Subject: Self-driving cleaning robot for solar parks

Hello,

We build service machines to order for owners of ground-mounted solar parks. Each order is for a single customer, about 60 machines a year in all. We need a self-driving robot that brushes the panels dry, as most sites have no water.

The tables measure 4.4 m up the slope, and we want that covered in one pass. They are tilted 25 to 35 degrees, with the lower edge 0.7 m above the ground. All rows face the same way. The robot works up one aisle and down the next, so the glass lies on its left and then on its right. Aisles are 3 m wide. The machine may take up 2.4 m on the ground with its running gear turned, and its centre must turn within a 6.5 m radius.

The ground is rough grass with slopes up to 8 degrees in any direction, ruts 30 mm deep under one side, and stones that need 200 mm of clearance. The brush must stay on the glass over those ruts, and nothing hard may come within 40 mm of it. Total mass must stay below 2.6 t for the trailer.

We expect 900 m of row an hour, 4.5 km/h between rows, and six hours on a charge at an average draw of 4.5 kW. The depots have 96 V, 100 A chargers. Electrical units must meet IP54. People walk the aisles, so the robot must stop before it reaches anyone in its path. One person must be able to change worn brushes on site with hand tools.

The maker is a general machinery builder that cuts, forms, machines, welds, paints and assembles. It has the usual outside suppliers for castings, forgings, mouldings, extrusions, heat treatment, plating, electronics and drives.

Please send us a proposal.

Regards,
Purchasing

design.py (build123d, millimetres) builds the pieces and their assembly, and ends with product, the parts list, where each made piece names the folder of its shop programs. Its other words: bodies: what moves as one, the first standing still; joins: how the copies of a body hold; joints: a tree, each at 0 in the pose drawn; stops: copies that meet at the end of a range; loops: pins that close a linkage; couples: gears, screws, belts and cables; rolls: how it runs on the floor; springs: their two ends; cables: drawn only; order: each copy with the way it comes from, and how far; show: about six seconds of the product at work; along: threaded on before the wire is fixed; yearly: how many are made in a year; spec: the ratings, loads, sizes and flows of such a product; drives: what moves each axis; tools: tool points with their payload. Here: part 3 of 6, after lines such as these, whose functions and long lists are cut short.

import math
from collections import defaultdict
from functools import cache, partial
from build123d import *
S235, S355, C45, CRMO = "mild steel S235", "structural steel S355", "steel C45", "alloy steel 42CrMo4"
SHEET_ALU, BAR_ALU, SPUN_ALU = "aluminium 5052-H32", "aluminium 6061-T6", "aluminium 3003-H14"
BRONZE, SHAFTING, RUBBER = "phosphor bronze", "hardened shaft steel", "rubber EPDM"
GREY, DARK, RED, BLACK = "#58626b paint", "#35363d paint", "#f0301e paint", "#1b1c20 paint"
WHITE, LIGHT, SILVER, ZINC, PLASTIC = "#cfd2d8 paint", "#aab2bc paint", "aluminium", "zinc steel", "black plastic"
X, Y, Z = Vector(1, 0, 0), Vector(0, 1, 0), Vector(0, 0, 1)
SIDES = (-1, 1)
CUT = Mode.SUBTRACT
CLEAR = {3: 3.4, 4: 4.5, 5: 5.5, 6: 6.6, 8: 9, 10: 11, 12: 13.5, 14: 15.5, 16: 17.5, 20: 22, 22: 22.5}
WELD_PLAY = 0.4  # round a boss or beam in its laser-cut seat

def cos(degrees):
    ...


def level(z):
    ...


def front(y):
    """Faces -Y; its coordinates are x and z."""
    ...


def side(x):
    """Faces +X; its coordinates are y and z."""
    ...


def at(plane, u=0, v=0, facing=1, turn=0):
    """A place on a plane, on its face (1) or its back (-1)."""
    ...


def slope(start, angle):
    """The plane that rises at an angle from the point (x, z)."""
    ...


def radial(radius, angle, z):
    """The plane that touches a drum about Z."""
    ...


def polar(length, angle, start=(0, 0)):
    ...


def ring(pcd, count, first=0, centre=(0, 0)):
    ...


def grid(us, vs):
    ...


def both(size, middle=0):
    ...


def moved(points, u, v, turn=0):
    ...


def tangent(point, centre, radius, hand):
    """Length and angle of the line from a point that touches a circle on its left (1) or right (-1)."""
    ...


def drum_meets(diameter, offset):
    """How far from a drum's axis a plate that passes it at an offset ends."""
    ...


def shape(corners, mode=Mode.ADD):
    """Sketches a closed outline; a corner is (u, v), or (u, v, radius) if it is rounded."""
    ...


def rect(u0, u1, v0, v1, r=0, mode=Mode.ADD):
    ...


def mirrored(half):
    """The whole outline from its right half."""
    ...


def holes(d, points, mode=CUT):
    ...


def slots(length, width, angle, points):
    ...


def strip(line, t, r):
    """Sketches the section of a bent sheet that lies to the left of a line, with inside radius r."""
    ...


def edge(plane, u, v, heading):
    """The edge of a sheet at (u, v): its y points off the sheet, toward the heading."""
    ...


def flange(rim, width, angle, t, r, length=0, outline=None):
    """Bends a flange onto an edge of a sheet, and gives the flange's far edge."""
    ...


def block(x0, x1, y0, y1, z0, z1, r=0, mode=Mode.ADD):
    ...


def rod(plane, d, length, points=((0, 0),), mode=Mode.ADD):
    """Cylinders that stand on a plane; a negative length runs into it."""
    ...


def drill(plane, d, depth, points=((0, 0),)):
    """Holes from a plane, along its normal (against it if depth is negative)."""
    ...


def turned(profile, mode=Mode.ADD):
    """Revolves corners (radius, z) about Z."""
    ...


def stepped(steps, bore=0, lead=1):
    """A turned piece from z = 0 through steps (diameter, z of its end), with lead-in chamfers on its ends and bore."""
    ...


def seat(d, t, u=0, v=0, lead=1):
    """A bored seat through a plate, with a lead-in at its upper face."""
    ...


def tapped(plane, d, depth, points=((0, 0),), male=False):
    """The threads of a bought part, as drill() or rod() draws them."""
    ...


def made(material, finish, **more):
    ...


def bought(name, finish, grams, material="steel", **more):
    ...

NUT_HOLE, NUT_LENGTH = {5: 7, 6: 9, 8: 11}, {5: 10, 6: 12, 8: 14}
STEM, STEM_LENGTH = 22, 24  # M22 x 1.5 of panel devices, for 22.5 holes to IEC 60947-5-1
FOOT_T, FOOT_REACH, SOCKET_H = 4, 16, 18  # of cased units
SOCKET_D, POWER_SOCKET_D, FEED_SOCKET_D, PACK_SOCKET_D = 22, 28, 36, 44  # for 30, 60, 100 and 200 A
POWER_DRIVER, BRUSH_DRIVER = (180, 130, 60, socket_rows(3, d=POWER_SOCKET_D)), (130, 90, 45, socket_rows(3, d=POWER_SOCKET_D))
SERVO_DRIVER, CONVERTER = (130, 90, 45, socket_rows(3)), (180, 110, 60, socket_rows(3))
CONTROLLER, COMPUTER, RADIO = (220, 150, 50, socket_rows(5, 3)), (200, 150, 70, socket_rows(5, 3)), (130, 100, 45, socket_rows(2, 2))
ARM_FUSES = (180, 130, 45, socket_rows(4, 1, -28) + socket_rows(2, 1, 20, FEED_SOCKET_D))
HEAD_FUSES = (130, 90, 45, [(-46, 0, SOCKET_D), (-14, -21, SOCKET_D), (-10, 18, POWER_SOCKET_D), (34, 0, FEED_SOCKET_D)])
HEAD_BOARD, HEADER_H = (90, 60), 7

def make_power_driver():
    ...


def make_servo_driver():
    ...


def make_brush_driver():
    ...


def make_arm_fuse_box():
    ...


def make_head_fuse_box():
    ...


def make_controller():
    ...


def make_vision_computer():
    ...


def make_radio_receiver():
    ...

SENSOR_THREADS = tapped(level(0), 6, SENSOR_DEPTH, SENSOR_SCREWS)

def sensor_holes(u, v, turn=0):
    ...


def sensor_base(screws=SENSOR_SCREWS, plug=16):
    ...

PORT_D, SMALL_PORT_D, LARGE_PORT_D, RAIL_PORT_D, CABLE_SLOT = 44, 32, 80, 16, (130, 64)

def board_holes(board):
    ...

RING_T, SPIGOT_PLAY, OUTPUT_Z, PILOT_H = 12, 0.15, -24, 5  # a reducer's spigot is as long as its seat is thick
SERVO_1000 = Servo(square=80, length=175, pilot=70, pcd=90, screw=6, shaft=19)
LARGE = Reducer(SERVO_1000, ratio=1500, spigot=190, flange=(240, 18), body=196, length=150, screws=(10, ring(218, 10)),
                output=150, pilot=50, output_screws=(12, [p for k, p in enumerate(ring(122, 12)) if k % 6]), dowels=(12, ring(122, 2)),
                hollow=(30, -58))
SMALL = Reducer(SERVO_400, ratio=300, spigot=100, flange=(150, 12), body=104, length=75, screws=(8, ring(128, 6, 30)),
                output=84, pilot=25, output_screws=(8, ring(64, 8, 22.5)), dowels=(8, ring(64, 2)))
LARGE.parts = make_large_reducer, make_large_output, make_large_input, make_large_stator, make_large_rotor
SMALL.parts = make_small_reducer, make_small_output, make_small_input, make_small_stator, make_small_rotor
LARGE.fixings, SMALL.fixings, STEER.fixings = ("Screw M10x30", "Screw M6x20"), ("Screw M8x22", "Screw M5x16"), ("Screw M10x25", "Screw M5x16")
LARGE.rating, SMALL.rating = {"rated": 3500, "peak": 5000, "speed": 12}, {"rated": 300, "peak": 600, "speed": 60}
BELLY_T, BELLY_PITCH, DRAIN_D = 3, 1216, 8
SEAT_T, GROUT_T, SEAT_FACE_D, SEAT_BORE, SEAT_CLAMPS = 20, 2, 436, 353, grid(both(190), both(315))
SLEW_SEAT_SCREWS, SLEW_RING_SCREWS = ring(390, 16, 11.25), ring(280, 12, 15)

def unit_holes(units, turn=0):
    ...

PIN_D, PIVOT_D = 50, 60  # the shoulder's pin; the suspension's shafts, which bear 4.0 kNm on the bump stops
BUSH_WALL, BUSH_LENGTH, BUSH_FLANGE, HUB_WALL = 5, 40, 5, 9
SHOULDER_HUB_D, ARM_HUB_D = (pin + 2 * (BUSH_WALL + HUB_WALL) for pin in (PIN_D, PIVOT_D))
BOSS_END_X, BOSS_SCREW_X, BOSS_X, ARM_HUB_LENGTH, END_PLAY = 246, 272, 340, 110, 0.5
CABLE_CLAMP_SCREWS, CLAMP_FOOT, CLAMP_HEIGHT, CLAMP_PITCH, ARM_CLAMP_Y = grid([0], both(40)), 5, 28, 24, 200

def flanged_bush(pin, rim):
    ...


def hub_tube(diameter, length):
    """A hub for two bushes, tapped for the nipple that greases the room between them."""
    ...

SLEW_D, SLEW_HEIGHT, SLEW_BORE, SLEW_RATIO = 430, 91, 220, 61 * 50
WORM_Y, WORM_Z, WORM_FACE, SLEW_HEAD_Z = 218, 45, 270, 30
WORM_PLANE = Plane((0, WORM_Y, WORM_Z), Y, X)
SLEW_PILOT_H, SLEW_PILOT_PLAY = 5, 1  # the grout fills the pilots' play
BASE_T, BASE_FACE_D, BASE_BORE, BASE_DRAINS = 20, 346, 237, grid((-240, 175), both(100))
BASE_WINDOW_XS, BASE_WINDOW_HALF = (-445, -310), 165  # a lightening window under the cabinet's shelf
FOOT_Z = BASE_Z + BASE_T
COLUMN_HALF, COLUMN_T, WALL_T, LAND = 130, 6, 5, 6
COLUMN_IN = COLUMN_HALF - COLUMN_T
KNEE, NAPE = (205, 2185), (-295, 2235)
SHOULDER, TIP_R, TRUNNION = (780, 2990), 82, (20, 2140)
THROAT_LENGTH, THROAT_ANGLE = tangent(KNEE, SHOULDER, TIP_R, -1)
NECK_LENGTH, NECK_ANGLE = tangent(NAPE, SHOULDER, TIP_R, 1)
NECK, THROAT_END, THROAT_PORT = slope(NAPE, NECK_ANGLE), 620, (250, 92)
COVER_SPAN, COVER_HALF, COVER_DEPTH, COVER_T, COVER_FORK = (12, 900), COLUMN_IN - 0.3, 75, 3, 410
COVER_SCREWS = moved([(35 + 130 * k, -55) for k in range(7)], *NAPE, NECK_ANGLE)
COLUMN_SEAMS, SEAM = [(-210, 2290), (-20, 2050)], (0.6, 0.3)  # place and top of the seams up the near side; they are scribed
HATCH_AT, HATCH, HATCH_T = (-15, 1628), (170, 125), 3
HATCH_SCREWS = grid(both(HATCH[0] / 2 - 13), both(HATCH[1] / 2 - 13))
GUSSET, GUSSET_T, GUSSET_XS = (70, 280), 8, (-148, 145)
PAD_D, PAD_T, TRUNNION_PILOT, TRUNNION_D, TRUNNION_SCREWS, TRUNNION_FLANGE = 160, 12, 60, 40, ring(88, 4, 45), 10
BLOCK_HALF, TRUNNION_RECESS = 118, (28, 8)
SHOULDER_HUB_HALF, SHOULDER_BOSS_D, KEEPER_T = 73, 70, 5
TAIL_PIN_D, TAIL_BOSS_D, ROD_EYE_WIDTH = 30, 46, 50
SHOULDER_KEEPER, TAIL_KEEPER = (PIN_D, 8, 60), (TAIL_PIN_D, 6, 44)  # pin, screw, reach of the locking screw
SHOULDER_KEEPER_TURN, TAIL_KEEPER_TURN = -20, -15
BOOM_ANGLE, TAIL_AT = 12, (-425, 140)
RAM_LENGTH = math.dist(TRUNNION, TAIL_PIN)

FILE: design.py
BARREL_TOP, RAM_D, RAM_PLUG = 710, 80, at(side(-81), 0, -330, -1)
RAM_SWITCHES, RAM_SWITCH_Z = grid([-62], both(12)), BARREL_TOP - 60  # the glands of its two end switches, under the collar
SHELF_XS, SHELF_T = (-690, -300), 6
CABINET_XS, CABINET_HALF, CABINET_T, CABINET_RETURN = (-688, -420), 330, 2, 28
CABINET_ZS, END_T = (FOOT_Z + SHELF_T, 2075), 4
CABINET_MID = sum(CABINET_XS) / 2
CABINET_SCREWS, ROOF_SCREWS = grid((-640, -520), both(285)), grid(both(90, CABINET_MID), both(270))
# The door hangs on the far side, is shut by two cam locks on a foam seal, and swings under the roof's eave
DOOR_GAP, DOOR_TOP, CABINET_SILL, DOOR_SEAL, DOOR_OPENS = 4, 2038, 60, (12, 6), 110
DOOR_X = CABINET_XS[0] - DOOR_GAP - CABINET_T
HINGE_ZS, HINGE_OFFSET, HINGE_HALF, HINGE_T, HINGE_R = (1450, 1900), (-12, 6), 30, 6, 7
HINGE_AT = CABINET_XS[0] + HINGE_OFFSET[0], CABINET_HALF + HINGE_OFFSET[1]
HINGE_WALL_SCREWS, HINGE_DOOR_SCREWS = grid([46], both(18)), grid([-50], both(18))  # from the hinge's axis
LOCKS, LOCK_DEPTH, LOCK_TURN, CAM_REACH, CAM_T = grid([-275], (1400, 1900)), 13, 90, 45, 3
CAM_LAP = CAM_REACH - LOCKS[0][0] - CABINET_HALF + CABINET_RETURN
PILOT_LAMPS, BUTTONS, DOOR_STOP, DOOR_HANDLE = grid((110, -5), [1922]), grid((110, -5), [1853]), (15, 1750), (-200, 1650)
HANDLE_SCREWS = grid([0], both(60))
MOUNTING_Z, MOUNTING, MOUNTING_T = 1710, (600, 660), 8
MOUNTING_SCREWS, CABINET_PORT_Z = grid(both(280), (-310, -50)) + grid(both(110), [315]), 1990
MOUNTING_PLANE = Plane((CABINET_XS[1] - CABINET_T - MOUNTING_T, 0, MOUNTING_Z), -Y, -X)
CABINET_UNITS = [("shoulder", make_power_driver, POWER_DRIVER, -140, 230), ("arm fuses", make_arm_fuse_box, ARM_FUSES, 140, 230),
                 ("elbow", make_servo_driver, SERVO_DRIVER, -185, 55), ("tilt", make_servo_driver, SERVO_DRIVER, 0, 55),
                 ("radio", make_radio_receiver, RADIO, 185, 60),
                 ("arm controller", make_controller, CONTROLLER, -120, -170), ("vision", make_vision_computer, COMPUTER, 150, -170)]
COOLER_AT, COOLER, COOLER_SCREWS = (-215, 1875), (150, 300, 75), grid(both(50), both(160))
CONDUIT_Z, CONDUIT_XS, CONDUIT_Y, CONDUIT_BEND, CONDUIT_BORE = 1298, (-572, 10), -420, 80, 68
CONDUIT_SCREWS, CONDUIT_FLANGE = grid(both(52), [0]), 8
MAST_Z, MAST_T, MAST_X, TOWER_Y, WHIP_YS = 2180, 4, -345, 92, (40, 0)
SENSOR_PLATE_Y, SENSOR_PLATE_T = 51, 6
NECK_CAMERAS, CAMERA_DIP, NECK_SCANNERS = [(700, 2375), (915, 2535)], -48, [(555, 2455, 10), (465, 2362, 15)]
SLEW_DRIVE = "slew drive 430 mm with ball ring and worm reducer 61:1 behind a planetary stage 50:1"
CYLINDER = "electric cylinder 25 kN, stroke 520, ball screw, with braked servo 96 V 1.5 kW and absolute encoder, IP65"


@bought(SLEW_DRIVE, BLACK, 32000, threads=tapped(level(0), 16, 28, SLEW_SEAT_SCREWS) + SERVO_1000.threads(WORM_PLANE.offset(WORM_FACE)))
def make_slew_housing():
    with BuildPart() as gear_case:
        rod(level(-140), 76, WORM_FACE + 130)
        block(-40, 40, -40, 40, WORM_FACE - 20, WORM_FACE, 4)
        drill(level(-60), 44.2, 200)
        SERVO_1000.recess(130, WORM_FACE)
    with BuildPart() as housing:
        pilot = (SEAT_BORE - SLEW_PILOT_PLAY) / 2
        turned([(170.1, -SLEW_PILOT_H), (pilot, -SLEW_PILOT_H), (pilot, 0), (SLEW_D / 2, 0), (SLEW_D / 2, 80, 6), (170.1, 80)])
        add(WORM_PLANE.location * gear_case.part)
        drill(WORM_PLANE.offset(-60), 44.2, 200)
        drill(level(31.9), 390.2, 26.2)
        drill(level(0), 16, 28, SLEW_SEAT_SCREWS)
    return housing.part


@bought(SLEW_DRIVE, BLACK, 20000)
def make_slew_ring():
    with BuildPart() as race:
        pilot, top = (BASE_BORE - SLEW_PILOT_PLAY) / 2, SLEW_HEIGHT + SLEW_PILOT_H
        turned([(SLEW_BORE / 2, 4), (170, 4), (170, 32), (195, 32), (195, 58), (170, 58), (170, SLEW_HEIGHT),
                (pilot, SLEW_HEIGHT), (pilot, top), (SLEW_BORE / 2, top)])
        drill(level(0), CLEAR[16], SLEW_HEIGHT, SLEW_RING_SCREWS)
        drill(level(0), 26, SLEW_HEAD_Z, SLEW_RING_SCREWS)
    return race.part


@bought(SLEW_DRIVE, "steel", 2500)
def make_slew_worm():
    with BuildPart() as worm:
        rod(level(-59.9), 44, 199.8)
        SERVO_1000.coupling(130, WORM_FACE)
    return worm.part


def column_base_blank():
    """The plate as it is machined, with its joint face up."""
    with BuildPart() as plate:
        with BuildSketch():
            shape([(-470, -200, 20), (-300, -205), (200, -205, 30), (275, -130, 30), (275, 130, 30), (200, 205, 30), (-300, 205), (-470, 200, 20)])
            holes(BASE_BORE, [(0, 0)])
            holes(CLEAR[8], BASE_DRAINS)
            rect(*BASE_WINDOW_XS, *both(BASE_WINDOW_HALF), 20, CUT)
        extrude(amount=BASE_T)
    return plate.part


@made(S355, RED)
def make_column_base():
    with BuildPart() as plate:
        add(column_base_blank())
        drill(level(BASE_T), BASE_FACE_D, -GROUT_T)
        seat(BASE_BORE, BASE_T - GROUT_T)
        drill(level(0), 16, BASE_T, SLEW_RING_SCREWS)
    return plate.part


def grout_bed(face_d, bore, screws):  # the three shims that carry the drive while the bed cures are left out
    pilot = (bore - SLEW_PILOT_PLAY) / 2
    with BuildPart() as bed:
        turned([(pilot, -SLEW_PILOT_H), (bore / 2, -SLEW_PILOT_H), (bore / 2, -GROUT_T - 1), (bore / 2 + 1, -GROUT_T),
                (face_d / 2, -GROUT_T), (face_d / 2, 0), (pilot, 0)])
        drill(level(0), CLEAR[16], -GROUT_T, screws)
    return bed.part


@bought("steel-filled epoxy grout, 160 MPa, 250 g pack", "dark grey plastic", 250, "epoxy resin")
def make_seat_grout():
    return grout_bed(SEAT_FACE_D, SEAT_BORE, SLEW_SEAT_SCREWS)


@bought("steel-filled epoxy grout paste, 160 MPa, 250 g pack", "dark grey plastic", 250, "epoxy resin")
def make_base_grout():
    return grout_bed(BASE_FACE_D, BASE_BORE, SLEW_RING_SCREWS)


def keeper_screws(keeper):
    """Two screws into the pin's end, and one that locks the keeper to its plate."""
    return grid([0], both(keeper[0] / 4)), [(keeper[2], 0)]


SHOULDER_LOCK = moved(keeper_screws(SHOULDER_KEEPER)[1], *SHOULDER, SHOULDER_KEEPER_TURN)
TAIL_LOCK = moved(keeper_screws(TAIL_KEEPER)[1], *TAIL_AT, TAIL_KEEPER_TURN)


def column_side():
    shape([(NAPE[0], FOOT_Z), (KNEE[0], FOOT_Z), (*KNEE, 60), polar(THROAT_LENGTH, THROAT_ANGLE, KNEE),
           polar(NECK_LENGTH, NECK_ANGLE, NAPE), (*NAPE, 20)])
    holes(2 * TIP_R, [SHOULDER], Mode.ADD)
    holes(SHOULDER_BOSS_D + WELD_PLAY, [SHOULDER])
    holes(NUT_HOLE[SHOULDER_KEEPER[1]], SHOULDER_LOCK)
    holes(TRUNNION_PILOT + 2, [TRUNNION])
    holes(CLEAR[6], COVER_SCREWS)


def near_column_side_blank():
    with BuildPart() as plate:
        with BuildSketch():
            column_side()
            rect(*both(HATCH[0] / 2 - 28, HATCH_AT[0]), *both(HATCH[1] / 2 - 22, HATCH_AT[1]), 15, CUT)
            holes(6, moved(HATCH_SCREWS, *HATCH_AT) + moved(CONDUIT_SCREWS, CONDUIT_XS[1], CONDUIT_Z))
            holes(CONDUIT_BORE, [(CONDUIT_XS[1], CONDUIT_Z)])
        extrude(amount=COLUMN_T)
    return plate.part


@made(S355, RED)
def make_near_column_side():
    with BuildPart() as plate:
        add(near_column_side_blank())
        for x, top in COLUMN_SEAMS:
            block(*both(SEAM[0] / 2, x), FOOT_Z, top, COLUMN_T - SEAM[1], COLUMN_T, mode=CUT)
    return plate.part


@made(S355, RED)
def make_far_column_side():
    with BuildPart() as plate:
        with BuildSketch():
            column_side()
        extrude(amount=COLUMN_T)
    return plate.part


THROAT_START = polar(LAND / cos((90 - THROAT_ANGLE) / 2), 135 + THROAT_ANGLE / 2, KNEE)
THROAT = slope(THROAT_START, THROAT_ANGLE)


@made(S355, RED)
def make_column_front():
    with BuildPart() as plate:
        with BuildSketch(Plane.XZ):
            strip([(THROAT_START[0], FOOT_Z), THROAT_START, polar(THROAT_END, THROAT_ANGLE, THROAT_START)], WALL_T, 2 * WALL_T)
        extrude(amount=COLUMN_IN, both=True)
        drill(THROAT, PORT_D, WALL_T, [THROAT_PORT])
    return plate.part


@made(S355, RED)
def make_column_back():
    with BuildPart() as plate:
        with BuildSketch():
            rect(*both(COLUMN_IN), FOOT_Z, NAPE[1] - 12)
            holes(PORT_D, [(0, CABINET_PORT_Z)])
        extrude(amount=WALL_T)
    return plate.part


@made(S355, RED)
def make_column_gusset():
    with BuildPart() as plate:
        with BuildSketch():
            shape([(0, 0), (GUSSET[0], 0), (GUSSET[0], 20), (12, GUSSET[1]), (0, GUSSET[1])])
        extrude(amount=GUSSET_T / 2, both=True)
    return plate.part


@made(S355, RED)
def make_trunnion_pad():
    with BuildPart() as plate:
        with BuildSketch():
            Circle(PAD_D / 2)
            holes(8, TRUNNION_SCREWS)
        extrude(amount=PAD_T)
        seat(TRUNNION_PILOT, PAD_T)
    return plate.part


TRUNNION_REACH = 40
TRUNNION_SHANK = TRUNNION_REACH + COLUMN_HALF + PAD_T - BLOCK_HALF - END_PLAY
TRUNNION_NIPPLE_Z = TRUNNION_SHANK + TRUNNION_FLANGE - TRUNNION_RECESS[1]


@made(CRMO, RED)
def make_trunnion_pin():
    with BuildPart() as pin:
        stepped([(TRUNNION_D - 0.04, TRUNNION_REACH), (TRUNNION_PILOT - 0.04, TRUNNION_SHANK), (112, TRUNNION_SHANK + TRUNNION_FLANGE)])
        drill(level(TRUNNION_SHANK), CLEAR[8], TRUNNION_FLANGE, TRUNNION_SCREWS)
        drill(level(TRUNNION_NIPPLE_Z), *TRUNNION_RECESS)
        drill(level(TRUNNION_NIPPLE_Z), 6, -12)
        drill(level(0), 5, TRUNNION_NIPPLE_Z)
    return pin.part


def pin_boss(spigot, bore, length, t):
    """A boss on the inside of a plate of thickness t, with a spigot through it."""
    with BuildPart() as boss:
        stepped([(spigot + 14, length - t), (spigot, length)], bore)
    return boss.part


SHOULDER_BOSS_Y = SHOULDER_HUB_HALF + BUSH_FLANGE + END_PLAY


@made(S355, RED)
def make_shoulder_boss():
    return pin_boss(SHOULDER_BOSS_D, PIN_D + 0.04, COLUMN_HALF - SHOULDER_BOSS_Y, COLUMN_T)


def joint_pin(keeper, length):
    with BuildPart() as pin:
        stepped([(keeper[0], length)], lead=1.5)
        drill(level(0), keeper[1], 2.5 * keeper[1], keeper_screws(keeper)[0])
        drill(level(length), keeper[1], -2.5 * keeper[1], keeper_screws(keeper)[0])
    return pin.part


@made(SHAFTING, "steel")
def make_shoulder_pin():
    return joint_pin(SHOULDER_KEEPER, 2 * COLUMN_HALF)


def keeper_plate(keeper):
    pin, screw, reach = keeper
    with BuildPart() as plate:
        with BuildSketch():
            wide = pin / 2 + 14
            shape([(-wide, -wide, wide), (reach + 14, -wide, 20), (reach + 14, wide, 20), (-wide, wide, wide)])
            holes(CLEAR[screw], sum(keeper_screws(keeper), []))
        extrude(amount=KEEPER_T)
    return plate.part


@made(S235, RED)
def make_shoulder_keeper():
    return keeper_plate(SHOULDER_KEEPER)


@made(S235, DARK)
def make_neck_cover():
    half = COVER_HALF
    with BuildPart() as cover:
        with BuildSketch(Plane.YZ.offset(COVER_SPAN[0])):
            strip([(half, -COVER_DEPTH), (half, 0), (-half, 0), (-half, -COVER_DEPTH)], COVER_T, COVER_T)
        extrude(amount=COVER_SPAN[1] - COVER_SPAN[0])
        block(COVER_FORK, COVER_SPAN[1] + 20, -72, 72, -COVER_T, 0, 12, CUT)
        drill(front(half), NUT_HOLE[6], 2 * half, moved(moved(COVER_SCREWS, -NAPE[0], -NAPE[1]), 0, 0, -NECK_ANGLE))
    return cover.part


@made(S235, DARK)
def make_hatch():
    with BuildPart() as plate:
        with BuildSketch():
            RectangleRounded(*HATCH, 10)
            holes(CLEAR[6], HATCH_SCREWS)
        extrude(amount=HATCH_T)
    return plate.part


@bought("self-adhesive ledge pull 80 x 16", PLASTIC, 12, "PA6")
def make_hatch_pull():
    with BuildPart() as pull:
        with BuildSketch(level(0)):
            rect(-8, 8, -40, 40, 3)
        extrude(amount=3)
        block(2, 8, -36, 36, 3, 18, 2)
    return pull.part


@made(S235, DARK)
def make_mast_bracket():
    back = NAPE[0] + LAND
    with BuildPart() as bracket:
        with BuildSketch(Plane.XZ):
            strip([(back, MAST_Z - 70), (back, MAST_Z), (MAST_X - 36, MAST_Z)], MAST_T, MAST_T)
        extrude(amount=COLUMN_IN - 4, both=True)
        drill(level(MAST_Z), CLEAR[STEM], -MAST_T, grid([MAST_X], (TOWER_Y, *WHIP_YS)))
    return bracket.part


@made(S355, LIGHT)
def make_sensor_plate():
    with BuildPart() as plate:
        with BuildSketch():
            shape([polar(230, THROAT_ANGLE, THROAT_START), (440, 2318, 15), (640, 2385, 15), (715, 2315, 15), (765, 2365, 15), (650, 2500, 20),
                   (700, 2555, 20), (850, 2545, 20), (925, 2475, 15), (970, 2525, 15), (875, 2610, 30), polar(575, THROAT_ANGLE, THROAT_START)])
            for x, z, turn in [*[(*p, CAMERA_DIP) for p in NECK_CAMERAS], *NECK_SCANNERS]:
                sensor_holes(x, z, turn)
        extrude(amount=SENSOR_PLATE_T)
    return plate.part


@bought("range camera 24 V 4 W, IP67", BLACK, 500, "aluminium", threads=SENSOR_THREADS)
def make_range_camera():
    with BuildPart() as camera:
        block(-48, 48, -24, 24, 0, 100, 12)
        sensor_base()
    return camera.part


@bought(CYLINDER, SILVER, 29000, "aluminium")
def make_cylinder_barrel():
    with BuildPart() as barrel:
        block(-75, 75, -BLOCK_HALF, BLOCK_HALF, -55, 55, 12)
        block(-52, 52, -52, 52, 55, BARREL_TOP - 30, 30)
        for x, y in RAM_SWITCHES:
            block(*both(10, x), *both(9, y), RAM_SWITCH_Z, BARREL_TOP - 30)
        rod(level(-55), 125, -95)
        block(-65, 65, -65, 65, -380, -150, 22)
        rod(Plane(RAM_PLUG), SOCKET_D, -20)
        drill(level(70), RAM_D + 0.1, BARREL_TOP)
        for hand in SIDES:
            drill(front(hand * BLOCK_HALF), TRUNNION_D, hand * (TRUNNION_REACH + 2))
    return barrel.part


@bought(CYLINDER, DARK, 1000, "aluminium")
def make_cylinder_collar():
    with BuildPart() as collar:
        block(-74, 74, -62, 62, BARREL_TOP - 30, BARREL_TOP, 44)
        drill(level(BARREL_TOP), RAM_D + 0.1, -30)
    return collar.part

ROD_EYE, ROD_BALL_D = at(front(0), 0, RAM_LENGTH), 56


@bought(CYLINDER, DARK, 6600)
def make_cylinder_rod():
    with BuildPart() as ram:
        turned([(0, 230), (RAM_D / 2, 230), (RAM_D / 2, RAM_LENGTH - 62), (19, RAM_LENGTH - 56), (19, RAM_LENGTH - 30), (0, RAM_LENGTH - 30)])
        rod(Plane(ROD_EYE).offset(-20), 80, 40)
        with Locations(ROD_EYE):
            Sphere(ROD_BALL_D / 2, mode=CUT)
    return ram.part


@bought(CYLINDER, "steel", 400)
def make_rod_bearing():  # the sealed, PTFE-lined ball of the rod eye takes up 3 degrees of misalignment
    with BuildPart() as ball:
        Sphere(ROD_BALL_D / 2)
        block(-30, 30, -30, 30, 20, 30, mode=CUT)
        block(-30, 30, -30, 30, -30, -20, mode=CUT)
        rod(level(-ROD_EYE_WIDTH / 2), 36, ROD_EYE_WIDTH)
        drill(level(-ROD_EYE_WIDTH / 2), TAIL_PIN_D + 0.04, ROD_EYE_WIDTH)
    return ball.part


@made(S235, RED)
def make_cabinet_shelf():
    post, radius = 50, 8
    half = CABINET_HALF
    arm = [(-post / 2, 0), (post / 2, 0), (post / 2, 92, 8), (250, 92, 5), (250, 128, 5), (-post / 2, 128, 5)]
    with BuildPart() as shelf:
        block(*SHELF_XS, *both(half), 0, SHELF_T)
        for hand in SIDES:
            flange(edge(Plane.XY, SHELF_XS[0] + post / 2, hand * half, 90 * hand), post, 90, SHELF_T, radius,
                   outline=[(hand * c[0], *c[1:]) for c in arm])
        drill(level(0), 6, SHELF_T, CABINET_SCREWS)
    return shelf.part


HINGE_NUTS = [p for z in HINGE_ZS for p in moved(HINGE_WALL_SCREWS, HINGE_AT[0], z)]
DOOR_HINGE_SCREWS = [p for z in HINGE_ZS for p in moved(HINGE_DOOR_SCREWS, HINGE_AT[1], z)]


@made(S235, DARK)
def make_cabinet_wall():
    (x0, x1), half = CABINET_XS, CABINET_HALF
    with BuildPart() as wall:
        with BuildSketch(level(CABINET_ZS[0])):
            strip([(x0, CABINET_RETURN - half), (x0, -half), (x1, -half), (x1, half), (x0, half), (x0, half - CABINET_RETURN)], CABINET_T, CABINET_T)
        extrude(amount=CABINET_ZS[1] - CABINET_ZS[0])
        drill(front(half), NUT_HOLE[5], CABINET_T, HINGE_NUTS)
        drill(side(x1), CLEAR[6], -CABINET_T, moved(MOUNTING_SCREWS, 0, MOUNTING_Z))
        drill(side(x1), CLEAR[5], -CABINET_T, moved(COOLER_SCREWS, *COOLER_AT))
        drill(front(-half), CONDUIT_BORE, -CABINET_T, [(CONDUIT_XS[0], CONDUIT_Z)])
        drill(side(x1), PORT_D, -CABINET_T, [(0, CABINET_PORT_Z)])
        drill(front(-half), CLEAR[6], -CABINET_T, moved(CONDUIT_SCREWS, CONDUIT_XS[0], CONDUIT_Z))
    return wall.part


def cabinet_end(d, points, t):
    with BuildPart() as plate:
        with BuildSketch():
            rect(CABINET_XS[0] + CABINET_T, CABINET_XS[1] - CABINET_T, *both(CABINET_HALF - CABINET_T), 3)
            holes(d, points)
        extrude(amount=t)
    return plate.part


@made(S235, DARK)
def make_cabinet_floor():
    return cabinet_end(CLEAR[6], CABINET_SCREWS, END_T)


@made(S235, DARK)
def make_cabinet_top():
    return cabinet_end(NUT_HOLE[6], ROOF_SCREWS, CABINET_T)


@made(S235, DARK)
def make_cabinet_sill():
    with BuildPart() as plate:
        block(*both(CABINET_HALF - CABINET_RETURN), 0, CABINET_SILL, 0, CABINET_T)
    return plate.part


@made(S235, RED)
def make_cabinet_roof():
    eave, half_x, half_y = 42, (CABINET_XS[1] - CABINET_XS[0]) / 2 + 4, CABINET_HALF + 2
    flare = eave * cos(45) - 1
    with BuildPart() as roof:
        block(*both(half_x, CABINET_MID), *both(half_y), 0, CABINET_T)
        for heading, reach, half in ((0, half_x, half_y), (90, half_y, half_x), (180, half_x, half_y), (270, half_y, half_x)):
            flange(edge(Plane.XY, *polar(reach, heading, (CABINET_MID, 0)), heading), 2 * half - 2, -45, CABINET_T, CABINET_T,
                   outline=mirrored([(half - 1, 0), (half - 1 + flare, eave)]))
        drill(level(0), CLEAR[6], CABINET_T, ROOF_SCREWS)
    return roof.part


@made(S235, DARK)
def make_cabinet_door():
    with BuildPart() as door:
        with BuildSketch():
            rect(*both(CABINET_HALF - 2), CABINET_ZS[0] + 1, DOOR_TOP, 6)
            holes(CLEAR[5], DOOR_HINGE_SCREWS + moved(HANDLE_SCREWS, *DOOR_HANDLE))
            holes(CLEAR[STEM], [*PILOT_LAMPS, *BUTTONS, DOOR_STOP, *LOCKS])
        extrude(amount=CABINET_T)
    return door.part


@bought("self-adhesive EPDM foam seal 12 x 6", "black rubber", 35, "foam")
def make_door_seal():
    width, t = DOOR_SEAL
    with BuildPart() as seal:
        with BuildSketch():
            for inset, mode in ((0, Mode.ADD), (width, CUT)):
                rect(*both(CABINET_HALF - 12 - inset), CABINET_ZS[0] + 14 + inset, DOOR_TOP - 6 - inset, 20 - inset, mode)
        extrude(amount=t)
    return seal.part


HINGE = f"corner hinge 60 high with a stop at {DOOR_OPENS} degrees, stainless"
HINGE_WALL, HINGE_DOOR = front(-HINGE_OFFSET[1]), side(DOOR_X - HINGE_AT[0])  # the faces that its leaves lie on


@bought(HINGE, "steel", 130, "stainless steel 304")
def make_hinge_leaf():
    face = -HINGE_OFFSET[1]
    with BuildPart() as leaf:
        block(HINGE_R + 3, 58, face, face + HINGE_T, -HINGE_HALF, HINGE_HALF)
        for z in (-HINGE_HALF, HINGE_HALF / 2):
            rod(level(z), 2 * HINGE_R, HINGE_HALF / 2)
            block(0, HINGE_R + 3, -3, face + HINGE_T, z, z + HINGE_HALF / 2)
        rod(level(-HINGE_HALF), 6, 2 * HINGE_HALF)
        drill(HINGE_WALL, CLEAR[5], -HINGE_T, HINGE_WALL_SCREWS)
    return leaf.part


@bought(HINGE, "steel", 130, "stainless steel 304", threads=tapped(HINGE_DOOR, 5, -HINGE_T, HINGE_DOOR_SCREWS))
def make_hinge_wing():
    face, half = HINGE_DOOR.origin.X, HINGE_HALF / 2 - 0.1
    with BuildPart() as wing:
        block(face - HINGE_T, face, -62, -HINGE_R - 3, -HINGE_HALF, HINGE_HALF)
        block(face - HINGE_T, face - 2, -HINGE_R - 3, 0, -half, half)
        rod(level(-half), 2 * HINGE_R, 2 * half)
        with BuildSketch(level(-half)):
            shape(moved([(0, 0), (16, 0), (16, 4), (0, 6)], 0, 0, DOOR_OPENS))
        extrude(amount=2 * half)
        drill(level(-half), 6.1, 2 * half)
        drill(HINGE_DOOR, 5, -HINGE_T, HINGE_DOOR_SCREWS)
    return wing.part


CAM_LOCK = "quarter-turn cam lock M22 with a square key drive, IP65"


@bought(CAM_LOCK, "chrome", 40, "zinc", threads=tapped(level(0), STEM, -LOCK_DEPTH, male=True))
def make_lock_body():
    with BuildPart() as body:
        turned([(6.05, -LOCK_DEPTH), (STEM / 2, -LOCK_DEPTH), (STEM / 2, 0), (14, 0), (13, 4), (9.05, 4), (9.05, 0), (6.05, 0)])
        with BuildSketch():
            shape([(-2, -2), (8.6, -2), (8.6, 8.6, 8), (-2, 8.6)])
        extrude(amount=-3.1, mode=CUT)
    return body.part


@bought(CAM_LOCK, "chrome", 20, "zinc", threads=tapped(level(-LOCK_DEPTH - CAM_T), 5, 10))
def make_lock_core():
    with BuildPart() as core:
        rod(level(0.05), 18, 4)
        rod(level(0.05), 12, -LOCK_DEPTH - 0.15)
        block(-4, 4, -4, 4, -LOCK_DEPTH - CAM_T, -LOCK_DEPTH)
        block(0, 8, -2, 2, -3, 0.05)
        block(-4, 4, -4, 4, 0, 5, mode=CUT)
        drill(level(-LOCK_DEPTH - CAM_T), 5, 10)
    return core.part


@bought("cranked cam 45 mm for a quarter-turn lock", ZINC, 25)
def make_lock_cam():
    back, grip = -LOCK_DEPTH - 0.1, -CABINET_T - DOOR_GAP - CABINET_T
    with BuildPart() as cam:
        with BuildSketch(Plane.XZ):
            strip([(CAM_REACH, grip), (25, grip), (19, back), (-10, back)], CAM_T, 2)
        extrude(amount=9, both=True)
        block(-4.05, 4.05, -4.05, 4.05, back - CAM_T, back, mode=CUT)
    return cam.part


@bought("bow handle 120 mm, M5", "chrome", 110, threads=tapped(level(0), 5, 12, HANDLE_SCREWS))
def make_door_handle():
    with BuildPart() as handle:
        with BuildSketch(Plane.YZ):
            strip([(66, 0), (66, 36), (-66, 36), (-66, 0)], 12, 6)
        extrude(amount=7, both=True)
        drill(level(0), 5, 12, HANDLE_SCREWS)
    return handle.part


@made(SHEET_ALU, SILVER)
def make_mounting_plate():
    with BuildPart() as plate:
        with BuildSketch():
            RectangleRounded(MOUNTING[0], MOUNTING[1] + 20, 8)
            holes(6, MOUNTING_SCREWS)
            holes(PORT_D, [(0, CABINET_PORT_Z - MOUNTING_Z)])
            holes(5, unit_holes(CABINET_UNITS) + [(-y, z - MOUNTING_Z) for y, z in moved(COOLER_SCREWS, *COOLER_AT)])
        extrude(amount=MOUNTING_T)
    return plate.part


@bought("finned cabinet heat sink with hood", LIGHT, 2500, "aluminium")
def make_cabinet_cooler():
    width, height, depth = COOLER
    with BuildPart() as cooler:
        block(*both(width / 2), *both(height / 2 + 20), 0, FOOT_T, 5)
        block(*both(width / 2), *both(height / 2), FOOT_T, depth)
        for k in range(-3, 4):
            block(*both(7, 20 * k), *both(height / 2), 10, depth - 3, mode=CUT)
        drill(level(0), CLEAR[5], FOOT_T, COOLER_SCREWS)
    return cooler.part


@bought("corrugated conduit NW70 with two flanged elbows, brass inserts M6", PLASTIC, 900, "PA6",
        threads=tapped(front(-CABINET_HALF), 6, CONDUIT_FLANGE, moved(CONDUIT_SCREWS, CONDUIT_XS[0], 0)))
def make_conduit():
    (x0, x1), outer = CONDUIT_XS, CONDUIT_BORE + 10
    ends = ((x0, -CABINET_HALF), (x1, -COLUMN_HALF))
    with BuildPart() as hose:
        with BuildLine() as route:
            FilletPolyline(ends[0], (x0, CONDUIT_Y), (x1, CONDUIT_Y), ends[1], radius=CONDUIT_BEND)
        with BuildSketch(front(-CABINET_HALF)):
            holes(outer, [(x0, 0)], Mode.ADD)
            holes(CONDUIT_BORE, [(x0, 0)])
        sweep(path=route.line)
        with BuildSketch(*[side(x) for x in range(x0 + CONDUIT_BEND + 10, x1 - CONDUIT_BEND - 10, 24)]):
            holes(outer + 8, [(CONDUIT_Y, 0)], Mode.ADD)
            holes(outer - 2, [(CONDUIT_Y, 0)])
        extrude(amount=12)
        for (x, y), d in zip(ends, (6, CLEAR[6])):
            with BuildSketch(front(y)):
                rect(*both(62, x), *both(outer / 2 + 1), 20)
                holes(CONDUIT_BORE + 4, [(x, 0)])
                holes(d, moved(CONDUIT_SCREWS, x, 0))
            extrude(amount=CONDUIT_FLANGE)
    return hose.part


# ================================================================ boom and forearm
# The boom's frame lies on the shoulder axis, the forearm's on the elbow axis with the wrist on -Z.

ELBOW_AT, BOOM_HALF, BOOM_T, BOOM_ZS, BOOM_BELLY, TAIL_R = (1620, 60), 70, 4, (-40, 190), -62, 50
BOOM_IN = BOOM_HALF - BOOM_T
# The three drums are of stock tube, and turned down where their caps sit
BOOM_DRUM_D, DRUM_WALL, CAP_SEAT_CUT, BOOM_DRUM_END = 299, 4.5, 1.2, 115
CAN_YS, CAN_T, CAN_CORNER, CAN_PLAY, CAP_SKIRT = (88, 275), 2, 12, 0.4, 26
CAP_SCREWS = (45, 135, 225, 315)
BOOM_HATCH, BOOM_KNEE_X, BOOM_ENTRY_X, BOOM_EXIT = (765, 80), 210, 320, (1200, 62)
CABLE_CLAMP_AT, BOOT_DEPTH = (1360, 62), 45
BOOM_NUTS = moved(HATCH_SCREWS, *BOOM_HATCH) + moved(CABLE_CLAMP_SCREWS, *CABLE_CLAMP_AT)
BELLY_DRAIN_X, ELBOW_DRAIN_X = -30, 1480  # the boom's floor drains behind its belly when raised, and at the drum when lowered
SHOULDER_NIPPLE = 160  # it looks out through the boom's open tail
FOREARM_ANGLE, FOREARM_LENGTH, FOREARM_HALF, FOREARM_YS, FOREARM_T = 10, 1100, 115, (-210, -130), 4
ELBOW_DRUM_D, ELBOW_CAP_Y, HUB_PLATE_T = 273, -244, 12
ELBOW_DRUM_WALL = 8  # both of the forearm's cheeks hang on this wall
ELBOW_OUTPUT_Y = -BOOM_HALF + OUTPUT_Z
BARREL_D, BARREL_CAP_Y, WRIST_RING_Y = 324, -480, FOREARM_YS[1] - RING_T
WRIST_OUTPUT_Y = WRIST_RING_Y - OUTPUT_Z
# Cable ports of the drums: angle, and height in the drum
FOREARM_MID = sum(FOREARM_YS) / 2
ELBOW_DRUM_Y = ELBOW_OUTPUT_Y - HUB_PLATE_T
ELBOW_PORT, ELBOW_OUTLET = ((angle, ELBOW_DRUM_Y - FOREARM_MID) for angle in (145, 270))
BOOM_PORT, BARREL_INLET = (0, BOOM_HALF + 20), (90, WRIST_RING_Y - FOREARM_MID + 2)


def boom_cheek():
    length, angle = tangent((0, BOOM_BELLY), TAIL_AT, TAIL_R, 1)
    tip_x = ELBOW_AT[0] - drum_meets(BOOM_DRUM_D, BOOM_ZS[1] - ELBOW_AT[1] - BOOM_T)
    shape([(TAIL_AT[0], BOOM_ZS[1]), polar(length, angle, (0, BOOM_BELLY)), (0, BOOM_BELLY, 100), (BOOM_KNEE_X, BOOM_ZS[0], 400),
           (ELBOW_AT[0], BOOM_ZS[0]), (tip_x, ELBOW_AT[1]), (tip_x, BOOM_ZS[1])])
    holes(2 * TAIL_R, [TAIL_AT], Mode.ADD)
    holes(BOOM_DRUM_D, [ELBOW_AT])
    holes(SHOULDER_HUB_D + WELD_PLAY, [(0, 0)])
    holes(TAIL_BOSS_D + WELD_PLAY, [TAIL_AT])
    holes(NUT_HOLE[TAIL_KEEPER[1]], TAIL_LOCK)


@made(S355, DARK)
def make_near_boom_cheek():
    with BuildPart() as plate:
        with BuildSketch():
            boom_cheek()
            rect(*both(HATCH[0] / 2 - 28, BOOM_HATCH[0]), *both(HATCH[1] / 2 - 22, BOOM_HATCH[1]), 15, CUT)
            holes(NUT_HOLE[6], BOOM_NUTS)
            slots(*CABLE_SLOT, 0, [BOOM_EXIT])
        extrude(amount=BOOM_T)
    return plate.part


@made(S355, DARK)
def make_far_boom_cheek():
    with BuildPart() as plate:
        with BuildSketch():
            boom_cheek()
        extrude(amount=BOOM_T)
    return plate.part


@made(S355, DARK)
def make_boom_top():
    z = BOOM_ZS[1] - LAND - BOOM_T
    with BuildPart() as plate:
        block(TAIL_AT[0] + 50, ELBOW_AT[0] - drum_meets(BOOM_DRUM_D, z - ELBOW_AT[1]), *both(BOOM_IN), z, z + BOOM_T)
    return plate.part


@made(S355, DARK)
def make_boom_bottom():
    z, tail, belly = BOOM_ZS[0] + LAND, (-270, 44), (0, BOOM_BELLY + 10)
    fall = math.degrees(math.atan2(belly[1] - tail[1], belly[0] - tail[0]))
    with BuildPart() as plate:
        with BuildSketch(Plane.XZ):
            strip([tail, belly, (BOOM_KNEE_X, z), (ELBOW_AT[0] - drum_meets(BOOM_DRUM_D, z + BOOM_T - ELBOW_AT[1]), z)], BOOM_T, 2 * BOOM_T)
        extrude(amount=BOOM_IN, both=True)
        with BuildSketch(level(z)):
            with Locations((BOOM_ENTRY_X, 0)):
                SlotOverall(*CABLE_SLOT)
        extrude(amount=BOOM_T, mode=CUT)
        drill(slope(belly, fall), DRAIN_D, BOOM_T, [(BELLY_DRAIN_X, 0)])
        drill(level(z), DRAIN_D, BOOM_T, [(ELBOW_DRAIN_X, 0)])
    return plate.part


@made(S355, DARK)
def make_shoulder_hub():
    return hub_tube(SHOULDER_HUB_D, 2 * SHOULDER_HUB_HALF)


@made(BRONZE, "bronze")
def make_shoulder_bush():
    return flanged_bush(PIN_D, SHOULDER_HUB_D - 2)


TAIL_BOSS_Y = ROD_EYE_WIDTH / 2 + END_PLAY


@made(S355, DARK)
def make_tail_boss():
    return pin_boss(TAIL_BOSS_D, TAIL_PIN_D + 0.04, BOOM_HALF - TAIL_BOSS_Y, BOOM_T)


@made(SHAFTING, "steel")
def make_tail_pin():
    return joint_pin(TAIL_KEEPER, 2 * BOOM_HALF)


@made(S235, DARK)
def make_tail_keeper():
    return keeper_plate(TAIL_KEEPER)


@bought("twin cable clamp for 6 to 17 mm cables", "#b9b2c8 plastic", 50, "PP")
def make_cable_clamp():
    with BuildPart() as clamp:
        block(-14, 14, -52, 52, 0, CLAMP_FOOT, 4)
        block(-14, 14, -30, 30, CLAMP_FOOT, 44, 4)
        drill(side(-14), 17, 28, grid(both(CLAMP_PITCH / 2), [CLAMP_HEIGHT]))
        drill(level(0), CLEAR[6], CLAMP_FOOT, CABLE_CLAMP_SCREWS)
    return clamp.part


def fit_clamp(group, spot, screw):
    group.put(make_cable_clamp, spot)
    group.fasten(screw, Plane(spot).offset(CLAMP_FOOT), CABLE_CLAMP_SCREWS)


@bought("strain relief boot for a 130 x 64 mm slot", "black rubber", 120, RUBBER)
def make_cable_boot():
    length, width = CABLE_SLOT
    with BuildPart() as boot:
        for z, height, lip in ((-6, 6, 0), (0, 4, 12), (4, BOOT_DEPTH - 4, 2)):
            with BuildSketch(level(z)):
                SlotOverall(length + lip, width + lip)
                SlotOverall(length - 6, width - 6, mode=CUT)
            extrude(amount=height)
    return boot.part


def drum(diameter, length, cap_z, ports, wall=DRUM_WALL):
    """A joint's drum along Z, turned and tapped for its cap, with cable ports at (angle, z)."""
    outside, inside, land, step = diameter / 2, diameter / 2 - wall, diameter / 2 - CAP_SEAT_CUT, cap_z - 10
    with BuildPart() as tube:
        turned([(inside, 0), (outside, 0), (outside, step), (land, step), (land, length - 1), (land - 1, length), (inside, length)])
        for angle in CAP_SCREWS:
            drill(radial(diameter / 2, angle, cap_z), 4, -2 * wall)
        for angle, z in ports:
            drill(radial(diameter / 2, angle, z), PORT_D, -4 * wall)
    return tube.part


def cap_inside(diameter):
    return diameter / 2 - CAP_SEAT_CUT + CAN_PLAY


def spun_cap(diameter, depth):
    """A cup that slips over a drum; its crown's inside lies on z = 0 and its skirt points to +Z."""
    inside = cap_inside(diameter)
    with BuildPart() as cap:
        turned([(0, 0), (inside, 0, CAN_CORNER), (inside, depth), (inside + CAN_T, depth), (inside + CAN_T, -CAN_T, CAN_CORNER + CAN_T), (0, -CAN_T)])
        for angle in CAP_SCREWS:
            drill(radial(inside + CAN_T, angle, depth - 9), CLEAR[4], -2 * CAN_T)
    return cap.part


CAP_DEPTH = CAN_CORNER + CAP_SKIRT - 6
ELBOW_DRUM_LENGTH = ELBOW_DRUM_Y - ELBOW_CAP_Y - CAN_CORNER
BARREL_LENGTH = WRIST_RING_Y - BARREL_CAP_Y - CAN_CORNER
CAP_SCREW_IN = CAP_DEPTH - 9 - CAN_CORNER


@made(S355, DARK)
def make_boom_drum():
    return drum(BOOM_DRUM_D, BOOM_HALF + BOOM_DRUM_END, BOOM_HALF + CAN_YS[0] + 9, [BOOM_PORT])


@made(S355, RED)
def make_elbow_drum():
    return drum(ELBOW_DRUM_D, ELBOW_DRUM_LENGTH, ELBOW_DRUM_LENGTH - CAP_SCREW_IN, [ELBOW_PORT, ELBOW_OUTLET], ELBOW_DRUM_WALL)


@made(S355, RED)
def make_wrist_barrel():
    return drum(BARREL_D, BARREL_LENGTH, BARREL_LENGTH - CAP_SCREW_IN, [BARREL_INLET])


@made(SPUN_ALU, DARK)
def make_motor_can():
    return spun_cap(BOOM_DRUM_D, CAN_YS[1] - CAN_YS[0])


@made(SPUN_ALU, RED)
def make_elbow_cap():
    return spun_cap(ELBOW_DRUM_D, CAP_DEPTH)


@made(SPUN_ALU, RED)
def make_wrist_cap():
    return spun_cap(BARREL_D, CAP_DEPTH)


def reducer_ring(diameter):
    with BuildPart() as plate:
        with BuildSketch():
            Circle(diameter / 2)
            holes(LARGE.screw, LARGE.screws)
        extrude(amount=RING_T)
        seat(LARGE.spigot, RING_T)
    return plate.part


@made(S355, DARK)
def make_elbow_ring():
    return reducer_ring(BOOM_DRUM_D)


@made(S355, RED)
def make_wrist_ring():
    return reducer_ring(BARREL_D)


@made(S355, RED)
def make_elbow_hub():  # bare on both faces where it is clamped
    with BuildPart() as plate:
        with BuildSketch():
            Circle(ELBOW_DRUM_D / 2)
            LARGE.output_holes()
        extrude(amount=HUB_PLATE_T)
        seat(LARGE.pilot, HUB_PLATE_T)
    return plate.part


@made(S355, RED)
def make_forearm_cheek():
    with BuildPart() as plate:
        with BuildSketch():
            rect(*both(FOREARM_HALF), -FOREARM_LENGTH + drum_meets(BARREL_D, FOREARM_HALF - 3), -drum_meets(ELBOW_DRUM_D, FOREARM_HALF - 3))
            holes(ELBOW_DRUM_D, [(0, 0)])
            holes(BARREL_D, [(0, -FOREARM_LENGTH)])
        extrude(amount=FOREARM_T)
    return plate.part


FOREARM_WALL_X = FOREARM_HALF - 2 * FOREARM_T


@made(S355, RED)
def make_forearm_wall():
    with BuildPart() as plate:
        block(FOREARM_YS[0] + FOREARM_T, FOREARM_YS[1] - FOREARM_T, -FOREARM_LENGTH + drum_meets(BARREL_D, FOREARM_WALL_X),
              -drum_meets(ELBOW_DRUM_D, FOREARM_WALL_X), 0, FOREARM_T)
    return plate.part


# ================================================================ wrist and carrier
# The wrist's frame lies on the tilt axis, with X up the panel's slope and Z normal to the glass.

HEAD_ANGLE = 32
WRIST_BOX_XS, WRIST_BOX_ZS, WRIST_HALF = (-200, 250), (-98, 150), 110
TILT_PLATE_T, WRAP_T, WRAP_RETURN, LID_T = -WRIST_OUTPUT_Y - WRIST_HALF, 3, 40, 6
TOWER_BACK_T, TOWER_END, TOWER_TOP, TOWER_HALF, TOWER_SIDE_T, TOWER_COVER_T = 8, 462, 180, 90, 3, 2
TOWER_X = WRIST_BOX_XS[1] + TOWER_BACK_T
SWIVEL_X, CARRIER_Z = 380, -410
DOUBLER_D, DOUBLER_T, DOUBLER_SCREWS = 200, 10, ring(170, 8, 22.5)
SWIVEL_Z = CARRIER_Z + DOUBLER_T - OUTPUT_Z
TOWER_FOOT = SWIVEL_Z - RING_T
TOWER_SCREWS, TOWER_LAP = grid([TOWER_END - 16], (-350, -110, 130)), 36
WRIST_BOX_MID = sum(WRIST_BOX_ZS) / 2
LID_SCREWS = grid((WRIST_BOX_XS[0] + 16, 25, WRIST_BOX_XS[1] - 10), (WRIST_BOX_ZS[0] + 16, WRIST_BOX_ZS[1] - 16))
LID_UNITS = [(name, piece, case, 28 + 98 * (k - 1.5), WRIST_BOX_MID) for k, (name, piece, case) in enumerate((
    ("head fuses", make_head_fuse_box, HEAD_FUSES), ("brush", make_brush_driver, BRUSH_DRIVER),
    ("float", make_servo_driver, SERVO_DRIVER), ("swivel", make_servo_driver, SERVO_DRIVER)))]
WRIST_DRAIN, TOWER_PORT_ZS = (-140, 0), (30, -270)
CARRIER_HALF, CARRIER_T, CARRIER_R, CARRIER_DEPTH, LEG_X, LEG_HALF, LEG_DEPTH = 121, 6, 9, 56, 460, 65, 175
CARRIER_END = LEG_X + LEG_HALF
FLOAT_X, FLOAT, FLOAT_SCREWS, FLOAT_FOOT_SCREWS = -310, 100, grid(both(44), both(26)), grid([0], both(22))
# Size 25 guides with long carriages, 570 Nm static each; their pads are faced in pairs in the welded carrier, their seats after bending
CARRIAGE_Z, CARRIAGE, CARRIAGE_FLANGE, CARRIAGE_SCREWS = -125, (70, 104), 11, grid(both(28.5), both(22.5))
GUIDE_HEIGHT, GUIDE_RAIL, GUIDE_SCREWS = 36, (23, 22), grid([0], range(-120, 121, 60))
GUIDE_LENGTH = CARRIAGE[1] + 2 * FLOAT
GUIDE_PAD, GUIDE_PAD_T, GUIDE_PAD_STOCK = (80, 86), 10, 2
GUIDE_SEAT_Y = CARRIER_HALF + GUIDE_PAD_T + GUIDE_HEIGHT
# Under the web the cables lie in clamps and leave through the legs' webs, 120 clear of the roller at its highest
CARRIER_CLAMPS, CARRIER_LANE_Y, CARRIER_LANE_Z = [(-170, 52), (-170, -52), (190, -52)], 64, -CARRIER_T - CLAMP_HEIGHT
LEG_WEB_X = CARRIER_END - 8
CARRIER_BOX_XS, CARRIER_BOX_TOP, CARRIER_BOX_T, CARRIER_BOX_SKIRT = (-404, -226), 220, 2, 36
CARRIER_BOX_X = sum(CARRIER_BOX_XS) / 2
CARRIER_BOX_SCREWS = grid(both(60, CARRIER_BOX_X), [-26])
HEAD_BOARD_AT, FLOAT_PLUG_Y = (-297, -73), 76
CARRIER_PORTS = [(-380, -66), (FLOAT_X, FLOAT_PLUG_Y)]  # for the head board's and the float cylinder's cables
BALANCER_SCREWS, ROPE_AT, ROPE_DRUM_R = ring(150, 3, 180), (300, 22), 100
HEAD_X, HEAD_Z = 160, -360  # of the roller's middle, in the carrier's frame
# The float works in force control, and its steep screw runs back when the bristles push; the brake closes only without power
FLOAT_CYLINDER = "electric cylinder 1.5 kN, stroke 200, ball screw of 10 mm lead, with load cell and braked servo 96 V 1 kW, IP65"
GUIDE = "profile rail guide size 25 with long flanged carriage, double seals and scrapers"
BALANCER = "spring balancer 35 kg, travel 250, with a guide sheave at its outlet"


def wrist_box_outline():
    (x0, _), (z0, z1) = WRIST_BOX_XS, WRIST_BOX_ZS
    shape([(x0, z0, 3 * WRAP_T), (TOWER_X, z0), (TOWER_X, z1), (x0, z1, 3 * WRAP_T)])


@made(S355, RED)
def make_tilt_plate():  # bare on both faces where it is clamped
    with BuildPart() as plate:
        with BuildSketch():
            wrist_box_outline()
            LARGE.output_holes()
        extrude(amount=TILT_PLATE_T)
        seat(LARGE.pilot, TILT_PLATE_T)
    return plate.part


@made(S355, RED)
def make_wrist_wrap():
    (x0, x1), (z0, z1) = WRIST_BOX_XS, WRIST_BOX_ZS
    with BuildPart() as wrap:
        with BuildSketch(Plane.XZ):
            strip([(x1, z1), (x0, z1), (x0, z0), (x0 + WRAP_RETURN, z0)], WRAP_T, 2 * WRAP_T)
        extrude(amount=WRIST_HALF, both=True)
    return wrap.part


@made(S355, RED)
def make_wrist_floor():
    with BuildPart() as plate:
        with BuildSketch():
            rect(WRIST_BOX_XS[0] + WRAP_RETURN, WRIST_BOX_XS[1], *both(WRIST_HALF))
            holes(DRAIN_D, [WRIST_DRAIN])
        extrude(amount=WRAP_T)
    return plate.part


@made(S355, RED)
def make_lid_frame():
    (x0, x1), (z0, z1) = WRIST_BOX_XS, WRIST_BOX_ZS
    with BuildPart() as plate:
        with BuildSketch():
            wrist_box_outline()
            rect(x0 + 30, x1 - 24, z0 + 30, z1 - 30, 10, CUT)
            holes(6, LID_SCREWS)
        extrude(amount=LID_T)
    return plate.part


@made(SHEET_ALU, RED)
def make_wrist_lid():
    with BuildPart() as plate:
        with BuildSketch():
            wrist_box_outline()
            holes(CLEAR[6], LID_SCREWS)
            holes(5, unit_holes(LID_UNITS, 90))
        extrude(amount=LID_T)
    return plate.part


@made(S355, DARK)
def make_tower_back():
    with BuildPart() as plate:
        with BuildSketch():
            rect(*both(WRIST_HALF), TOWER_FOOT, TOWER_TOP)
            holes(LARGE_PORT_D, grid([0], TOWER_PORT_ZS))
        extrude(amount=TOWER_BACK_T)
    return plate.part


@made(S355, DARK)
def make_swivel_seat():
    with BuildPart() as plate:
        with BuildSketch():
            rect(TOWER_X - SWIVEL_X, TOWER_END - SWIVEL_X, *both(TOWER_HALF))
            holes(SMALL.screw, SMALL.screws)
        extrude(amount=RING_T)
        seat(SMALL.spigot, RING_T)
    return plate.part


@made(S355, DARK)
def make_tower_side():
    with BuildPart() as plate:
        with BuildSketch():
            rect(TOWER_X, TOWER_END, TOWER_FOOT + 5, TOWER_TOP - 1)
            holes(NUT_HOLE[5], TOWER_SCREWS)
        extrude(amount=TOWER_SIDE_T)
    return plate.part


TOWER_COVER_HALF = TOWER_HALF + TOWER_SIDE_T + TOWER_COVER_T


@made(SHEET_ALU, DARK)
def make_tower_cover():
    t, end = TOWER_COVER_T, TOWER_END + 3 + TOWER_COVER_T
    with BuildPart() as cover:
        with BuildSketch(level(TOWER_FOOT)):
            strip([(end - TOWER_LAP, -TOWER_COVER_HALF), (end, -TOWER_COVER_HALF), (end, TOWER_COVER_HALF), (end - TOWER_LAP, TOWER_COVER_HALF)], t, t)
        extrude(amount=TOWER_TOP - TOWER_FOOT - t)
        flange(edge(Plane((end, 0, TOWER_TOP - t), -Y, -X), 0, 0, 90), 2 * (TOWER_HALF - 0.5), 90, t, t, end - TOWER_X - 2 * t - 1)
        drill(front(TOWER_COVER_HALF), CLEAR[5], 2 * TOWER_COVER_HALF, TOWER_SCREWS)
    return cover.part


@made(SHEET_ALU, DARK)
def make_carrier():
    t, bent = CARRIER_T, CARRIER_T + CARRIER_R
    cheek = mirrored([(CARRIER_END, 0), (CARRIER_END, LEG_DEPTH - bent, 10), (LEG_X - LEG_HALF, LEG_DEPTH - bent, 10),
                      (LEG_X - LEG_HALF, CARRIER_DEPTH - bent, 25)])
    with BuildPart() as channel:
        with BuildSketch(level(-t)):
            rect(*both(CARRIER_END), *both(CARRIER_HALF - bent))
            holes(SMALL.output + 6, [(0, 0)])
            holes(CLEAR[8], DOUBLER_SCREWS)
            holes(6, [p for clamp in CARRIER_CLAMPS for p in moved(CABLE_CLAMP_SCREWS, *clamp)])
            holes(70, [(FLOAT_X, 0)])
            holes(6, moved(FLOAT_SCREWS, FLOAT_X, 0))
            holes(3, moved(board_holes(HEAD_BOARD), *HEAD_BOARD_AT))
            holes(CLEAR[8], moved(BALANCER_SCREWS, LEG_X, 0))
            holes(14, [ROPE_AT])
            holes(SMALL_PORT_D, CARRIER_PORTS)
        extrude(amount=t)
        for hand in SIDES:
            flange(edge(level(-t), 0, hand * (CARRIER_HALF - bent), 90 * hand), 2 * CARRIER_END, -90, t, CARRIER_R, outline=cheek)
        drill(front(CARRIER_HALF), CLEAR[6], 2 * CARRIER_HALF, [p for x in both(LEG_X) for p in moved(CARRIAGE_SCREWS, x, CARRIAGE_Z)])
        drill(front(CARRIER_HALF), 5, 2 * CARRIER_HALF, CARRIER_BOX_SCREWS)
    return channel.part


@made(S355, ZINC)
def make_carrier_doubler():  # takes the swivel's screws and dowels, and spreads the head's moments over the web
    with BuildPart() as plate:
        with BuildSketch():
            Circle(DOUBLER_D / 2)
            SMALL.output_holes()
            holes(8, DOUBLER_SCREWS)
        extrude(amount=DOUBLER_T)
        seat(SMALL.pilot, DOUBLER_T)
    return plate.part


def guide_pad(t):
    with BuildPart() as plate:
        with BuildSketch():
            RectangleRounded(*GUIDE_PAD, 4)
            holes(6, CARRIAGE_SCREWS)
        extrude(amount=t)
    return plate.part


@made(SHEET_ALU, DARK)
def make_guide_pad():
    return guide_pad(GUIDE_PAD_T)


@made(SHEET_ALU, DARK)
def make_leg_web():
    with BuildPart() as plate:
        with BuildSketch():
            half = CARRIER_HALF - CARRIER_T
            shape(mirrored([(half, -130), (half, -CARRIER_T, CARRIER_R + 1)]))
            holes(SMALL_PORT_D, grid(both(CARRIER_LANE_Y), [CARRIER_LANE_Z]))
        extrude(amount=CARRIER_T)
    return plate.part


@made(SHEET_ALU, DARK)
def make_carrier_box():
    """Half of the box's wall, about the box's middle: a side that laps the carrier, and an end that stands on it."""
    t, half = CARRIER_BOX_T, (CARRIER_BOX_XS[1] - CARRIER_BOX_XS[0]) / 2
    side_wall = front(-CARRIER_HALF)
    with BuildPart() as wall:
        with BuildSketch(side_wall):
            rect(-half - t, half - t, -CARRIER_BOX_SKIRT, CARRIER_BOX_TOP)
            holes(CLEAR[5], moved(CARRIER_BOX_SCREWS, -CARRIER_BOX_X, 0))
        extrude(amount=t)
        flange(edge(side_wall, half - t, (CARRIER_BOX_TOP + 1) / 2, 0), CARRIER_BOX_TOP - 1, -90, t, t, 2 * CARRIER_HALF - t)
    return wall.part


@made(SHEET_ALU, DARK)
def make_carrier_box_top():
    with BuildPart() as plate:
        block(CARRIER_BOX_XS[0] - 1, CARRIER_BOX_XS[1] + 1, *both(CARRIER_HALF + 1), 0, CARRIER_BOX_T, 3)
    return plate.part


FLOAT_PLUG = at(level(20), 0, FLOAT_PLUG_Y, -1)


@bought(FLOAT_CYLINDER, SILVER, 5300, "aluminium")
def make_float_barrel():
    with BuildPart() as barrel:
        rod(level(-100), 50, 300)
        block(-54, 54, -37, 37, 0, 8, 6)
        block(-28, 28, -28, FLOAT_PLUG_Y + 28, 185, 215, 14)
        block(-40, 40, *both(40, FLOAT_PLUG_Y), 35, 185, 8)
        rod(Plane(FLOAT_PLUG), SOCKET_D, -15)
        drill(level(-100), 20.1, 170 + FLOAT)
        drill(level(-40), 30.1, 110 + FLOAT)
        drill(level(0), CLEAR[6], 8, FLOAT_SCREWS)
    return barrel.part

@bought(FLOAT_CYLINDER, "chrome", 700)
def make_float_rod():
    foot = HEAD_Z + BRIDGE_TOP + BRIDGE_T
    with BuildPart() as ram:
        rod(level(foot), 20, 70 - foot)
        rod(level(60), 30, 10)
        block(-15, 15, -32, 32, foot, foot + 8, 8)
        drill(level(foot), CLEAR[6], 8, FLOAT_FOOT_SCREWS)
    return ram.part
